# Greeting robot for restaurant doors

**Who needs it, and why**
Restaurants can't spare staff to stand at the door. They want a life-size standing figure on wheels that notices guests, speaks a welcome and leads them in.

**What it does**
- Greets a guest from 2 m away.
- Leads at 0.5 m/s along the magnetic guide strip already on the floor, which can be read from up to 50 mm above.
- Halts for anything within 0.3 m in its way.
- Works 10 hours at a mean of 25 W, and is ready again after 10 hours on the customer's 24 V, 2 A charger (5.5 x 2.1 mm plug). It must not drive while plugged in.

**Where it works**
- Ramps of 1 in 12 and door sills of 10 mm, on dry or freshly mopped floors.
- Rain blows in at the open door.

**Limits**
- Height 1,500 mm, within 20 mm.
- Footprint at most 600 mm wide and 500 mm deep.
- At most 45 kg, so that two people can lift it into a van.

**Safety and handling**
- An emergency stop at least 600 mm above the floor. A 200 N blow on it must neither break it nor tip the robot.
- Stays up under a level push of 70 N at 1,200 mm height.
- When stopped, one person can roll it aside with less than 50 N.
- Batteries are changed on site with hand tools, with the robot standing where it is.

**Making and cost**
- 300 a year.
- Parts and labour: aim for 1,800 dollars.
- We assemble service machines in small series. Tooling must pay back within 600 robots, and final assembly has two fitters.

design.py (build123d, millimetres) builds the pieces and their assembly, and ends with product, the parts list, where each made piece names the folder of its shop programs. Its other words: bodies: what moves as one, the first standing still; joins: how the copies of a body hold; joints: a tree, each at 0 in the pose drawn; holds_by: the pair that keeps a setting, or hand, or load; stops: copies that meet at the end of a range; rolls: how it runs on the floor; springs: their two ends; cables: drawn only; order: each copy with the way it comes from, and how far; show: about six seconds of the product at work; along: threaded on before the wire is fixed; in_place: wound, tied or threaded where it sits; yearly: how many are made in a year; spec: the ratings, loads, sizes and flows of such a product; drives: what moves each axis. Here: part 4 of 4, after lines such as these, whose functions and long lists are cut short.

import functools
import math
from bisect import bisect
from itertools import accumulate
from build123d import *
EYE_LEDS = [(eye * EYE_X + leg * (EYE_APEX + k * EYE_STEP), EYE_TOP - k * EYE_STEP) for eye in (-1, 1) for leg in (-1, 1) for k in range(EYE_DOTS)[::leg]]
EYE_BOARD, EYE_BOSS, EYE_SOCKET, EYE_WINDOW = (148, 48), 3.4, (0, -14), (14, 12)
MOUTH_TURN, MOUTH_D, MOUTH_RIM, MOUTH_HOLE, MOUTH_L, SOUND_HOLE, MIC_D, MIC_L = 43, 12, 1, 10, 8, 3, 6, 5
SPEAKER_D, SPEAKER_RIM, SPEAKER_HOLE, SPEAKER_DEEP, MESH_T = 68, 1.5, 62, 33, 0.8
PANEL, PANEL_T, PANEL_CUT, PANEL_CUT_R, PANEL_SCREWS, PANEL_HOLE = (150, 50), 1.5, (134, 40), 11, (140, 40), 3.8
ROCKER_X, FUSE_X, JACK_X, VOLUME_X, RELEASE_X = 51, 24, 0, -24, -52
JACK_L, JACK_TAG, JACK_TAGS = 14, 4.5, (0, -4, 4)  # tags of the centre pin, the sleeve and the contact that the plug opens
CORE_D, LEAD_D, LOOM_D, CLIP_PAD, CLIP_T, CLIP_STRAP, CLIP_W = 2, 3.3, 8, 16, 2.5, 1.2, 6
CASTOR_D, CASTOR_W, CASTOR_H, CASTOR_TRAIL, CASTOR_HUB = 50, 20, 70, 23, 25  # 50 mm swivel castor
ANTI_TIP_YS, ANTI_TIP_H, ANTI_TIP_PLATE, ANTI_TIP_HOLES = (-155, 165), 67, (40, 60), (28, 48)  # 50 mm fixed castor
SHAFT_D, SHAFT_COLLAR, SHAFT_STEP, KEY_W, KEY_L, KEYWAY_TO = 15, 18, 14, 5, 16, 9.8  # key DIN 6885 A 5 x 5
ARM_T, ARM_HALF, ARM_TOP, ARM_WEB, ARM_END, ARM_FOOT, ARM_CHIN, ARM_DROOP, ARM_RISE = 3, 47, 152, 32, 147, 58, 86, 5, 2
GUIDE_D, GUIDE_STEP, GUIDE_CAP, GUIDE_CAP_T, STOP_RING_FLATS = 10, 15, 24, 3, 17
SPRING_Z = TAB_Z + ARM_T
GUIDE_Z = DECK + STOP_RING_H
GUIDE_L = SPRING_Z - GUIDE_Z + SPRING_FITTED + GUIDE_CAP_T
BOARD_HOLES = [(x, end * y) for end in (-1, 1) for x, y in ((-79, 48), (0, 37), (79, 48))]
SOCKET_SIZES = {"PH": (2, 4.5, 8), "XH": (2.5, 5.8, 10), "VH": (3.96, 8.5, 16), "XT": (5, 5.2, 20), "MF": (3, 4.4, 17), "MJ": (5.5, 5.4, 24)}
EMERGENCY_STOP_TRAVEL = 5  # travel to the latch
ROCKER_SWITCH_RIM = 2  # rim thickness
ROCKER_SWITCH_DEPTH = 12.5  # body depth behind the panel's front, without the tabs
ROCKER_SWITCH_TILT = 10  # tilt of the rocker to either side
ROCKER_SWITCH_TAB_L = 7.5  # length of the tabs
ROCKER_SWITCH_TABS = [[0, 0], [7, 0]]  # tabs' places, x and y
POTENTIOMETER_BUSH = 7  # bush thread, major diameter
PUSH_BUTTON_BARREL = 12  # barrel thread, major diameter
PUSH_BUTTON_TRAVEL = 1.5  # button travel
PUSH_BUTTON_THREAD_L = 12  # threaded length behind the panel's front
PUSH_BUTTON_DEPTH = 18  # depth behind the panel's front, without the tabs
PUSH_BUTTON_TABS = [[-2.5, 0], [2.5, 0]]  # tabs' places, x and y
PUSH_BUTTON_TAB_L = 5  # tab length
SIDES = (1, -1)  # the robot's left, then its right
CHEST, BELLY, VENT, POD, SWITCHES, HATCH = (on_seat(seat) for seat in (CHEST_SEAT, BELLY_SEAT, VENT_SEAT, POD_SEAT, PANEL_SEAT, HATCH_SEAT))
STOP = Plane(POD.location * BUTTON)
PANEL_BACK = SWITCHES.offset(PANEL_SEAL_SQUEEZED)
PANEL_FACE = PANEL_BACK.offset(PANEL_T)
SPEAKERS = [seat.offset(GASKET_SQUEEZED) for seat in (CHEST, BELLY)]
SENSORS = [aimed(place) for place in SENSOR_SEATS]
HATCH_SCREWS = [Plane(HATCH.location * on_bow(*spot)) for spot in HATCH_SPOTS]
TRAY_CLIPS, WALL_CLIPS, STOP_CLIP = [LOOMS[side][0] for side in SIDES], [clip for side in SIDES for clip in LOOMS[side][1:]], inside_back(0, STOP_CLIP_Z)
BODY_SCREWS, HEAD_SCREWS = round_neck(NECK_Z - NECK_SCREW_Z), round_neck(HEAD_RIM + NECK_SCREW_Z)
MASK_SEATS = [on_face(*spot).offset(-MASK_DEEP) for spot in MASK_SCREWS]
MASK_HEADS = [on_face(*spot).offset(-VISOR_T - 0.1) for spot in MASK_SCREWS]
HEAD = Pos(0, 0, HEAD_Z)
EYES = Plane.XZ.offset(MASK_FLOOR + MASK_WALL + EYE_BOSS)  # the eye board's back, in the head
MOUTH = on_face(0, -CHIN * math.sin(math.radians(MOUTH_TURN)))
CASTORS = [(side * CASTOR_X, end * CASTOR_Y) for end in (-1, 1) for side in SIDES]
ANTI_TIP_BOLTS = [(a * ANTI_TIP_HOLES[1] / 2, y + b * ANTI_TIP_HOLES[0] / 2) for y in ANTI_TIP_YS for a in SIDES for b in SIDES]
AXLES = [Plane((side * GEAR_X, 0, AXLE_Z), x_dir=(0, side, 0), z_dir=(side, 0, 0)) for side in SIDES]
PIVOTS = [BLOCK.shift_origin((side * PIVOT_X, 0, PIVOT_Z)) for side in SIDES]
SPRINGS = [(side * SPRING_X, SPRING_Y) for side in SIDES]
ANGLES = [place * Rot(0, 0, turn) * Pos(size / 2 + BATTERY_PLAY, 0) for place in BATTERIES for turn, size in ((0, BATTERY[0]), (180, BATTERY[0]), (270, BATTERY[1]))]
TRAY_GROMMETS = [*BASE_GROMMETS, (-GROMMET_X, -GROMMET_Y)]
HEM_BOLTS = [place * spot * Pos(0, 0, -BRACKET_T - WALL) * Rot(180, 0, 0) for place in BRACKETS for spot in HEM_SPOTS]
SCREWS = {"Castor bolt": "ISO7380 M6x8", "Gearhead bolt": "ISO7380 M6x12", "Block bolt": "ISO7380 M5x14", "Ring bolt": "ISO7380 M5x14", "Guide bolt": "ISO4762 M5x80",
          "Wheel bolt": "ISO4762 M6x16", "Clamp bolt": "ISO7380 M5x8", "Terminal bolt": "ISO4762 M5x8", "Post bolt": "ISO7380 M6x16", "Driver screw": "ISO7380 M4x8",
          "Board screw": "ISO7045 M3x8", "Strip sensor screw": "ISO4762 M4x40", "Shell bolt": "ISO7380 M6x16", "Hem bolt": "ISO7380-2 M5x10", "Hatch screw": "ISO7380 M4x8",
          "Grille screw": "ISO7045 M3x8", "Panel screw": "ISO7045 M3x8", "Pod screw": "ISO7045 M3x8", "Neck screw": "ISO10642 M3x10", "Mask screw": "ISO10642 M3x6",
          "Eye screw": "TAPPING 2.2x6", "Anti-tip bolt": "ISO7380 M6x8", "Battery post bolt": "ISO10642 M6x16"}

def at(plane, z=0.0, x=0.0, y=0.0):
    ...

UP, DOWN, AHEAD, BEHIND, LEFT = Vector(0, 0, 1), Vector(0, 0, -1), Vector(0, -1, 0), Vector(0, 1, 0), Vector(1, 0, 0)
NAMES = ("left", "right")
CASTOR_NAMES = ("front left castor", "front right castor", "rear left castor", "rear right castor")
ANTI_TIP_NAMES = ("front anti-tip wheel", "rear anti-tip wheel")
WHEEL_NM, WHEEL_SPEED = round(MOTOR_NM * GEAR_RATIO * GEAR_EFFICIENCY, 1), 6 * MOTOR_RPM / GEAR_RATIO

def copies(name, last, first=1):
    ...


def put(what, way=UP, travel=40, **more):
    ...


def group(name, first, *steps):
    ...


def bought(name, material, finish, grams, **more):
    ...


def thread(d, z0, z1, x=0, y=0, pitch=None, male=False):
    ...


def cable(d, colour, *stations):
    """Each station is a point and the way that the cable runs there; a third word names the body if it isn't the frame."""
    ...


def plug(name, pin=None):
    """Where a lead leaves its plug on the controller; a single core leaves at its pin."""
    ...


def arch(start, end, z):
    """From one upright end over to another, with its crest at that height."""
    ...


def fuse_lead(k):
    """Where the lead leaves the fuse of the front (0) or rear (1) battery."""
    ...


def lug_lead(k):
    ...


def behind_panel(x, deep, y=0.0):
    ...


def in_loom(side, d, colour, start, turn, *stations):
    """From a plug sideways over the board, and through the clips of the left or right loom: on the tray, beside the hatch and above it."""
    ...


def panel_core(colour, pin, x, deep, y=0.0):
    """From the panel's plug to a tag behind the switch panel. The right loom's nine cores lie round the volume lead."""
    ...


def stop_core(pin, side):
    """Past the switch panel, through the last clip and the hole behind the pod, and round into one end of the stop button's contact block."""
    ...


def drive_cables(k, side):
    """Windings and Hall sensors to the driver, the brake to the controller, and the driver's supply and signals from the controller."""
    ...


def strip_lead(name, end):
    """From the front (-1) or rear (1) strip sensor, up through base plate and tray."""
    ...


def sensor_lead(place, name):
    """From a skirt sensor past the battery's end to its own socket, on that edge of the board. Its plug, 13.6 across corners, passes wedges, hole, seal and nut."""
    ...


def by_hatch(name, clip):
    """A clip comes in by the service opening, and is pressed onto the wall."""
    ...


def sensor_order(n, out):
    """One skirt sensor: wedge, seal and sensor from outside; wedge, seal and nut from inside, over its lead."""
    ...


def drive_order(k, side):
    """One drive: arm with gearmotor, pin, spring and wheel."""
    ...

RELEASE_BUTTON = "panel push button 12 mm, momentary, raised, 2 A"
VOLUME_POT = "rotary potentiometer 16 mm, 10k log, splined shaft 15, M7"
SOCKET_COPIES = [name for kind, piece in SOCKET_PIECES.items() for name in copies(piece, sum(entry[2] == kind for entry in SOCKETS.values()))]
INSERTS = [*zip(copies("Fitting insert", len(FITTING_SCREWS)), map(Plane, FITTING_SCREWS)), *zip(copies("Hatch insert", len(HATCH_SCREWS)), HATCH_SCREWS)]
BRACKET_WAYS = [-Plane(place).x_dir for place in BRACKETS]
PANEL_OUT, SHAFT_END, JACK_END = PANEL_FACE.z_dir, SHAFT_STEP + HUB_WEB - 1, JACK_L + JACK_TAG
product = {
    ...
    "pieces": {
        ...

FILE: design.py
        "Volume shaft": bought(VOLUME_POT, "aluminium", "aluminium", 1.6),
        "Volume nut": bought(VOLUME_POT, "nickel brass", "nickel", 0.8, threads=[thread(POTENTIOMETER_BUSH, 2, 4.5, pitch=0.75)]),
        "Volume knob": bought("control knob for shaft 6 mm knurled 18T, 15 x 16, black", "ABS", "black plastic", 1.9),
        "Release button": bought(RELEASE_BUTTON, "stainless steel 304", "stainless steel", 5, threads=[thread(PUSH_BUTTON_BARREL, 0, -PUSH_BUTTON_THREAD_L, pitch=0.75, male=True)]),
        "Release button cap": bought(RELEASE_BUTTON, "stainless steel 304", "stainless steel", 0.8),
        "Release button nut": bought(RELEASE_BUTTON, "nickel brass", "nickel", 1.1, threads=[thread(PUSH_BUTTON_BARREL, -2, -5, pitch=0.75)]),
        "Loom clip": bought("self-adhesive cable clip 16 x 16 with releasable ratchet strap, bundles 6 to 10", "PA6", "white plastic", 0.9),
        "Cable clip": bought("self-adhesive cable clip 16 x 16 with releasable ratchet strap, bundles 3 to 6", "PA6", "white plastic", 0.8),
        "Visor seal": bought("polyurethane glazing sealant for plastics, UV-proof, black, as a bead", "polyurethane rubber", "black rubber", 2),
        "Microphone": bought("electret microphone with leads, 6 x 5, 2 V", "aluminium", "dark grey", 0.3),
        "Eye LED": {"bought": "LED 3", "finish": "#2a6bff plastic"},
        "Scarf": bought("polyester neck scarf, folded to a band", "fabric", "#2c3a66 fabric", 30),
        **{name: {"bought": size} for name, size in SCREWS.items()},
        **{name: {"bought": SCREWS[name], "finish": "blackened steel"} for name in ("Eye screw", "Mask screw")},
        "Hem bolt": bought("flanged button head screw ISO 7380-2, M5 x 10", "zinc steel", "zinc steel", 2.7, threads=[thread(5, 0, -10, male=True)]),
    },
    "bodies": {
        "frame": ["Base plate-1"],
        **{f"{name} arm": [f"{name.title()} swing arm-1", f"Gearmotor-{n}", f"Pivot pin-{n}", f"Pin clip-{n}", *copies("Gearhead bolt", 4 * n, 4 * n - 3)] for n, name in enumerate(NAMES, 1)},
        **{f"{name} wheel": [f"{piece}-{n}" for piece in ("Gearmotor shaft", "Wheel key", "Wheel hub", "Tyre", "Wheel washer", "Wheel bolt")] for n, name in enumerate(NAMES, 1)},
        **{f"{name} {part}": [f"Castor {part}-{n}"] for n, name in enumerate(CASTOR_NAMES, 1) for part in ("fork", "wheel")},
        **{name: [f"Anti-tip wheel-{n}"] for n, name in enumerate(ANTI_TIP_NAMES, 1)},
        "stop button": ["Stop button head-1"],
        "release button": ["Release button cap-1"],
        "rocker": ["Main switch rocker-1"],
        "volume knob": ["Volume shaft-1", "Volume knob-1"],
    },
    "joins": [
        *([name, "Pivot block-1", "press"] for name in copies("Pivot bush", 4)),
        *([name, "Base plate-1", "press"] for name in copies("Block dowel", 2)),
        *([f"Tyre-{n}", f"Wheel hub-{n}", "press"] for n in (1, 2)),
        *([f"Battery {piece}-{n}", on, "glue"] for n in (1, 2) for piece, on in (("pad", f"Battery clamp-{n}"), ("mat", "Base plate-1"))),
        *([f"Terminal cap-{n}", f"Terminal bolt-{n}", "press"] for n in range(1, 5)),
        *([name, "Tray-1", "press"] for name in (*copies("Standoff", len(BOARD_HOLES)), *copies("Driver nut", 4), *copies("Clamp nut", 2))),
        *([name, "Controller board-1", "solder"] for name in SOCKET_COPIES),
        *([name, "Eye board-1", "solder"] for name in (*copies("Eye LED", len(EYE_LEDS)), "Eye socket-1")),
        *([name, f"Shell bracket-{n}", "press"] for n in range(1, 5) for name in (f"Bracket nut-{n}", *copies("Hem nut", 2 * n, 2 * n - 1))),
        *([name, "Body shell-1", "press"] for name, _ in INSERTS),  # they are melted in, and their knurl holds them
        *([name, "Head shell-1", "press"] for name in copies("Mask insert", len(MASK_SEATS))),
        *([name, "Body shell-1", "glue"] for name in ("Vent-1", *copies("Sensor wedge", 2 * len(SENSORS))[::2])),  # the vent and the outer wedges are bedded in sealant
        *([f"Loom clip-{n}", "Tray-1" if clip in TRAY_CLIPS else "Body shell-1", "glue"] for n, clip in enumerate(TRAY_CLIPS + WALL_CLIPS, 1)), ["Cable clip-1", "Body shell-1", "glue"],
        *(["Neck tube-1", name, "glue"] for name in ("Body shell-1", "Head shell-1")),  # acrylic adhesive fills both laps, and the screws go in wet
        *(["Visor seal-1", name, "glue"] for name in ("Visor-1", "Head shell-1")),
        *([name, "Hatch seal-1", "press"] for name in copies("Hatch spacer", len(HATCH_SCREWS))),
        ["Mouth bezel-1", "Head shell-1", "glue"], ["Microphone-1", "Mouth bezel-1", "glue"], ["Hatch seal-1", "Hatch-1", "glue"], ["Scarf-1", "Body shell-1", "tie"],
        ["Visor-1", "Eye mask-1", "glue"],  # a narrow double-sided tape round its rim; once the bead is cut, a suction cup peels it to reach the eye board
        ["Main switch-1", "Switch panel-1", "snap"], ["Volume knob-1", "Volume shaft-1", "press"],
    ],
    "joints": [
        *({"name": f"{name} arm", "type": "hinge", "on": "frame", "moves": f"{name} arm", "at": list(p.origin), "axis": [0, -side, 0], "range": [-ARM_DROOP, ARM_RISE]} for name, p, side in zip(NAMES, PIVOTS, SIDES)),
        *({"name": f"{name} wheel", "type": "hinge", "on": f"{name} arm", "moves": f"{name} wheel", "at": list(p.offset(SHAFT_STEP).origin), "axis": [1, 0, 0]} for name, p in zip(NAMES, AXLES)),
        *({"name": f"{name} swivel", "type": "hinge", "on": "frame", "moves": f"{name} fork", "at": [x, y, CASTOR_H], "axis": [0, 0, 1]} for name, (x, y) in zip(CASTOR_NAMES, CASTORS)),
        *({"name": f"{name} wheel", "type": "hinge", "on": f"{name} fork", "moves": f"{name} wheel", "at": [x, y + CASTOR_TRAIL, CASTOR_D / 2], "axis": [1, 0, 0]} for name, (x, y) in zip(CASTOR_NAMES, CASTORS)),
        *({"name": name, "type": "hinge", "on": "frame", "moves": name, "at": [0, y, CASTOR_H - ANTI_TIP_H + CASTOR_D / 2], "axis": [1, 0, 0]} for name, y in zip(ANTI_TIP_NAMES, ANTI_TIP_YS)),
        {"name": "brake release", "type": "slide", "on": "frame", "moves": "release button", "at": list(behind_panel(RELEASE_X, 0)), "axis": list(-PANEL_OUT), "range": [0, PUSH_BUTTON_TRAVEL]},
        {"name": "stop", "type": "slide", "on": "frame", "moves": "stop button", "at": list(STOP.origin), "axis": list(-STOP.z_dir), "range": [0, EMERGENCY_STOP_TRAVEL]},
        {"name": "main switch", "type": "hinge", "on": "frame", "moves": "rocker", "at": list(behind_panel(ROCKER_X, -ROCKER_SWITCH_RIM / 2)), "axis": list(PANEL_FACE.y_dir), "range": [0, 2 * ROCKER_SWITCH_TILT],
         "holds_by": ["Main switch-1", "Main switch rocker-1"]},
        {"name": "volume", "type": "hinge", "on": "frame", "moves": "volume knob", "at": list(at(PANEL_BACK, x=VOLUME_X).position), "axis": list(PANEL_OUT), "range": [-150, 150], "holds_by": ["Volume pot-1", "Volume shaft-1"]},
    ],
    "stops": [{"joint": f"{name} arm", "at": angle, "between": [f"{name.title()} swing arm-1", f"{stop}-{n}"]} for n, name in enumerate(NAMES, 1) for angle, stop in ((-ARM_DROOP, "Stop ring"), (ARM_RISE, "Spring guide"))],
    "springs": [{"copy": f"Wheel spring-{n}", "from": [f"{name} arm", [x, y, SPRING_Z]], "to": ["frame", [x, y, GUIDE_Z + GUIDE_L - GUIDE_CAP_T]]} for n, (name, (x, y)) in enumerate(zip(NAMES, SPRINGS), 1)],
    "drives": [{"joint": f"{name} wheel", "by": [f"Gearmotor-{n}", f"Gearmotor shaft-{n}"], "rated": WHEEL_NM, "peak": 1.5 * WHEEL_NM, "speed": WHEEL_SPEED, "brake": True} for n, name in enumerate(NAMES, 1)],
    "rolls": {"along": [0, -1, 0], "wheels": [*([f"{name} wheel", f"Tyre-{n}"] for n, name in enumerate(NAMES, 1)), *([f"{name} wheel", f"Castor wheel-{n}"] for n, name in enumerate(CASTOR_NAMES, 1))]},
    # Battery rail: two 12 V 20 Ah batteries in series, each with a 20 A fuse on its plus terminal, to J1 (15 A) and the 15 A fuse F1; 8 A with both motors at rated load, 12 A at their peak.
    # Motor rail, 24 V: from F1 through the 16 A relays K1 and K2 in series to J3 and J2, 3.8 A rated and 5.7 A peak for each driver. K1 closes first and charges the drivers through 47 ohm, which K2 then bridges.
    # The microcontroller reads this rail, and tries each relay alone before it starts: it finds a contact that has stuck.
    # Each driver takes speed, direction and halt from J6 or J5 and returns its Hall pulses and its current; a winding cable and a Hall cable run on to its motor.
    # That current tells of contact: a push of 60 N (1.25 A a motor) that lasts half a second halts the robot, long before the tyres slip at 132 N.
    # Stop rail, 24 V, 0.25 A: through the main switch and the stop button's closed contact (J4) to both relays' coils and both spring brakes (J13, J12; 2.5 W each, released while it drives).
    # It returns through the charge socket's break contact (J15). Stop button, main switch or a charger's plug thus cut both drivers and apply both brakes: 5 N m a wheel, against 1.4 N m on a ramp of 1 in 12.
    # Brake release, 24 V, 0.21 A: the button on the switch panel (J15) is fed from F2, ahead of main switch, cut-off, stop button and charge socket. While it is held, both brakes lift and K1 drops: staff can wheel the robot.
    # 24 V rail, 0.9 A: from F1 through the 1.1 A fuse F2, the main switch (J15) and the cut-off Q6. It feeds the stop rail, converter U1, the strip sensors (J14 front, J16 rear) and the eyes (J7, switched by Q2, 32 mA).
    # The cut-off needs no program: it opens under 23.1 V, closes again over 23.7 V, and takes 1 mA while it is open.
    # The strip sensor that leads steers, and a marker beside the strip gives the home place.
    # Off the strip that sensor's position output falls to 0 V, and a resistor on the controller pulls the input to 0 V if its core breaks.
    # Any reading outside 0.5 to 4.5 V halts the robot at once.
    # 5 V rail, 2 A: U1 feeds the microcontroller, the MP3 player, the amplifier (loudspeakers J9 and J17, volume J11), the microphone (J8) and the skirt sensors (J10 and J18 in front, J19 and J20 behind).
    # The skirt sensors are triggered in turn, and each echo's length gives a distance: a guest within 2 m is greeted, and anything within 0.3 m on the leading side halts the robot.
    # A sound sensor answers every trigger, with its longest pulse if the way is clear. A plug left off, a broken core or a dead sensor gives no pulse, which reads as distance 0.
    # Charging, 2 A from a charger outside: socket, 2.5 A panel fuse, J15 and diode D2 to F1, so the open socket is dead. A day's 250 Wh are 52% of the batteries' 480 Wh.
    # The microcontroller reads the batteries' voltage and parks the robot at 23.8 V; its program is left out
    # Leads that run side by side in one sleeve are drawn as one cable, and push-on receptacles are left off
    "cables": [
        cable(3.5, "blue", (fuse_lead(0), UP), ((70, -84, 296), (1, 1, 0)), ((90, 0, 296), BEHIND), ((122, 88, 272), (0.3, 0.6, -1)), (lug_lead(1), -LEFT)),
        cable(3.5, "black", (lug_lead(0), -LEFT), ((-122, -88, 272), (0.3, 0.6, 1)), ((-90, -10, 296), BEHIND), ((-76, 28, 296), (1, 2, 0)), (plug("J1", 1), DOWN)),
        cable(3.5, "red", *arch(fuse_lead(1), plug("J1", 2), 298)),
        cable(CORE_D, "red", (behind_panel(JACK_X, JACK_END), -PANEL_OUT), (behind_panel((JACK_X + FUSE_X) / 2, 45), PANEL_FACE.x_dir), (behind_panel(FUSE_X, 32), PANEL_OUT)),
        in_loom(-1, CORE_D, "red", plug("J15", 1), 40, (behind_panel(FUSE_X, 20, -5), PANEL_FACE.y_dir)),
        panel_core("black", 2, JACK_X, JACK_END, JACK_TAGS[1]), panel_core("white", 5, JACK_X, JACK_END, JACK_TAGS[2]),
        *(panel_core("red", pin, ROCKER_X + tab, ROCKER_SWITCH_DEPTH + ROCKER_SWITCH_TAB_L) for pin, (tab, _) in zip((3, 4), ROCKER_SWITCH_TABS)),
        *(panel_core("orange", pin, RELEASE_X + tab, PUSH_BUTTON_DEPTH + PUSH_BUTTON_TAB_L) for pin, (tab, _) in zip((6, 7), PUSH_BUTTON_TABS)),
        in_loom(-1, LOOM_D - 2 * CORE_D, "grey", plug("J11"), None, (behind_panel(VOLUME_X + 12, 28, -28), -PANEL_FACE.x_dir + PANEL_FACE.y_dir), (behind_panel(VOLUME_X, PANEL_T + 4, -15), PANEL_OUT)),
        stop_core(1, 1), stop_core(2, -1),
        *(lead for k, side in enumerate(SIDES) for lead in drive_cables(k, side)),
        strip_lead("J14", -1), strip_lead("J16", 1),
        *map(sensor_lead, SENSORS, ("J10", "J18", "J19", "J20")),
        in_loom(1, LEAD_D, "black", plug("J7"), 225, ((-5, 0, 1090), UP), ((-5, 0, 1320), UP), ((HEAD * at(EYES, -SOCKET_SIZES["XH"][2], *EYE_SOCKET)).position, AHEAD)),
        in_loom(1, LEAD_D, "black", plug("J8"), 135, ((0, -8, 1090), UP), ((0, -8, 1290), UP), ((0, -42, 1322), AHEAD), ((HEAD * at(MOUTH, -1 - MIC_L)).position, MOUTH.z_dir)),
        in_loom(1, LEAD_D, "black", plug("J9"), 315, ((12, 15, 1030), (0, -1, 1)), (at(SPEAKERS[0], -SPEAKER_DEEP).position, CHEST.z_dir)),
        in_loom(1, LEAD_D, "black", plug("J17"), 45, ((8, 50, 872), AHEAD), (at(SPEAKERS[1], -SPEAKER_DEEP).position, BELLY.z_dir)),
    ],
    "order": [
        {"put": ["Base plate-1"]},
        put(copies("Block dowel", 2), UP, 20), put(copies("Base grommet", 2), UP, 15),
        *(put([f"Castor {part}-{n}" for part in ("plate", "fork", "wheel")], DOWN) for n in range(1, 5)),
        *({"put": [f"Castor bolt-{n}" for n in range(1, 17) if (n - 1) // 2 % 2 == k], "path": [[0, 0, -14], [side * 3, 0, 0], [0, 0, -60]]} for k, side in enumerate(SIDES)),
        put(copies("Strip sensor", 2), DOWN), put(copies("Strip sensor screw", 4), DOWN, 50),
        group("pivot", "Pivot block-1", put(["Pivot bush-1", "Pivot bush-3"], AHEAD, 15), put(["Pivot bush-2", "Pivot bush-4"], BEHIND, 15)),
        put("@pivot"), put(copies("Block bolt", 4), DOWN, 25), put(copies("Stop ring", 2)), put(copies("Ring bolt", 2), DOWN, 25),
        *(step for k, side in enumerate(SIDES) for step in drive_order(k, side)),
        put(copies("Battery mat", 2)), put(copies("Battery stop", len(ANGLES))), put(copies("Clamp bolt", len(ANGLES))), put([*copies("Tray post", 4), *copies("Battery post", 2)]), put([*copies("Post bolt", 4), *copies("Battery post bolt", 2)], DOWN, 25),
        *(put([f"Anti-tip {part}-{n}" for part in ("fork", "wheel")], DOWN) for n in (1, 2)), put(copies("Anti-tip bolt", len(ANTI_TIP_BOLTS)), DOWN, 70),
        group("tray", "Tray-1", put([*copies("Standoff", len(BOARD_HOLES)), *copies("Driver nut", 4), *copies("Clamp nut", 2)], DOWN, 15), put(copies("Tray grommet", len(TRAY_GROMMETS)), UP, 15), put(copies("Loom clip", 2), UP, 15)),
        put("@tray"), put(copies("Post bolt", 8, 5), UP, 25), put(copies("Motor driver", 2)), put(copies("Driver screw", 4)),
        group("controller", "Controller board-1", put(SOCKET_COPIES, UP, 30)), put("@controller"), put(copies("Board screw", len(BOARD_HOLES)), UP, 25),
        # In service each battery lifts 250 mm and leaves over the tray through the hatch, while the figure stays on.
        put(copies("Battery", 2), UP, 250),
        *(step for n in (1, 2) for step in (group(f"clamp {n}", f"Battery clamp-{n}", put(f"Battery pad-{n}", DOWN, 15)), put(f"@clamp {n}"))), put(copies("Wing screw", 4), UP, 25),
        put([*copies("Battery fuse", 2), *copies("Battery lug", 2)]), put(copies("Terminal bolt", 4), UP, 20), put(copies("Terminal cap", 4), UP, 20),
        *(group(f"bracket {n}", f"Shell bracket-{n}", put([f"Bracket nut-{n}", *copies("Hem nut", 2 * n, 2 * n - 1)], UP, 60)) for n in range(1, 5)),
        group("switch panel", "Switch panel-1", put(["Main switch-1", "Main switch rocker-1"], PANEL_OUT, 25), put("Fuse holder-1", PANEL_OUT), put("Fuse holder nut-1", -PANEL_OUT), put("Charge socket-1", PANEL_OUT, 25),
              put("Charge socket nut-1", -PANEL_OUT, 25), put(["Volume pot-1", "Volume shaft-1"], -PANEL_OUT, 25), put("Volume nut-1", PANEL_OUT, 20), put("Volume knob-1", PANEL_OUT, 20),
              put(["Release button-1", "Release button cap-1"], PANEL_OUT, 30), put("Release button nut-1", -PANEL_OUT, 25)),
        group("stop pod", "Stop pod-1", put(["Stop button body-1", "Stop button head-1"], STOP.z_dir), {"put": ["Stop button nut-1"], "path": [list(STOP.z_dir * -14), list(POD.z_dir * -50)]},
              {"put": ["Stop button contacts-1"], "path": [list(STOP.z_dir * -2), list(POD.z_dir * -50)]}),
        group("eye board", "Eye board-1", put(copies("Eye LED", len(EYE_LEDS)), AHEAD, 15), put("Eye socket-1", BEHIND, 15)),
        group("mouth", "Mouth bezel-1", put("Microphone-1", -MOUTH.z_dir, 15)),
        group("head", "Head shell-1", put("@mouth", MOUTH.z_dir, 20), *(put(f"Mask insert-{n}", p.z_dir, 20) for n, p in enumerate(MASK_SEATS, 1)), put("Eye mask-1", AHEAD, 90),
              *(put(f"Mask screw-{n}", p.z_dir, 20) for n, p in enumerate(MASK_HEADS, 1)), put("@eye board", AHEAD, 70), put(copies("Eye screw", 4), AHEAD, 50), put("Visor-1", AHEAD, 70),
              {"put": ["Visor seal-1"], "in_place": "poured"}),
        group("figure", "Body shell-1",
              *(step for n, p in enumerate(SENSORS, 1) for step in sensor_order(n, p.z_dir)),
              # A jig with the base plate's holes holds the brackets while their bolts are tightened.
              *({"put": [f"@bracket {n}"], "path": [list(way * 50), [0, 0, -120]]} for n, way in enumerate(BRACKET_WAYS, 1)), put(copies("Hem bolt", len(HEM_BOLTS)), DOWN, 20),
              *(put(name, p.z_dir, 30) for name, p in INSERTS), put("Vent-1", VENT.z_dir, 20),
              *(by_hatch(f"Loom clip-{n}", clip) for n, clip in enumerate(WALL_CLIPS, len(TRAY_CLIPS) + 1)), by_hatch("Cable clip-1", STOP_CLIP),
              put("Pod gasket-1", POD.z_dir, 20), put("@stop pod", POD.z_dir), put(copies("Pod screw", 4), POD.z_dir, 60),
              put("Panel seal-1", PANEL_OUT, 20), put("@switch panel", PANEL_OUT, 50), put(copies("Panel screw", 4), PANEL_OUT, 20),
              put("Neck tube-1"), *(put(f"Neck screw-{n}", p.z_dir, 20) for n, p in enumerate(BODY_SCREWS, 1)), put("@head"), *(put(f"Neck screw-{n}", p.z_dir, 20) for n, p in enumerate(HEAD_SCREWS, 4)),
              *(step for n, p in enumerate((CHEST, BELLY), 1) for step in (*(put(f"{piece}-{n}", p.z_dir, 70) for piece in ("Speaker gasket", "Loudspeaker", "Grille mesh", "Grille ring")), put(copies("Grille screw", 4 * n, 4 * n - 3), p.z_dir, 70)))),
        put("@figure", UP, 280), put(copies("Shell bolt", 4), DOWN, 50),
        group("hatch", "Hatch-1", put("Hatch seal-1", -HATCH.z_dir, 30), *(put(f"Hatch spacer-{n}", -p.z_dir, 15) for n, p in enumerate(HATCH_SCREWS, 1))),
        put("@hatch", HATCH.z_dir, 60), *(put(f"Hatch screw-{n}", p.z_dir, 20) for n, p in enumerate(HATCH_SCREWS, 1)),
        {"put": ["Scarf-1"], "in_place": "tied"},
    ],
    "show": [{"move": {"main switch": 2 * ROCKER_SWITCH_TILT}, "seconds": 0.3}, {"light": True, "seconds": 0.6}, {"move": {"roll": 600}, "seconds": 1.8},
             {"move": {"roll": 520, **{f"{name} swivel": 180 for name in CASTOR_NAMES}}, "seconds": 0.8}, {"move": {"roll": -80}, "seconds": 1.8},
             {"move": {"roll": 0, **{f"{name} swivel": 360 for name in CASTOR_NAMES}}, "seconds": 0.8}],
    "spec": {"size": [None, None, 1500], "grams": 35000, "volts": 24, "watts": 25, "run_hours": 10,
             "loads": [*({"joint": f"{name} wheel", "newton_metres": 1.5 * WHEEL_NM} for name in NAMES), {"on": "Stop button body-1", "newtons": 200, "way": list(-STOP.z_dir), "at": list(STOP.origin)}]},
}
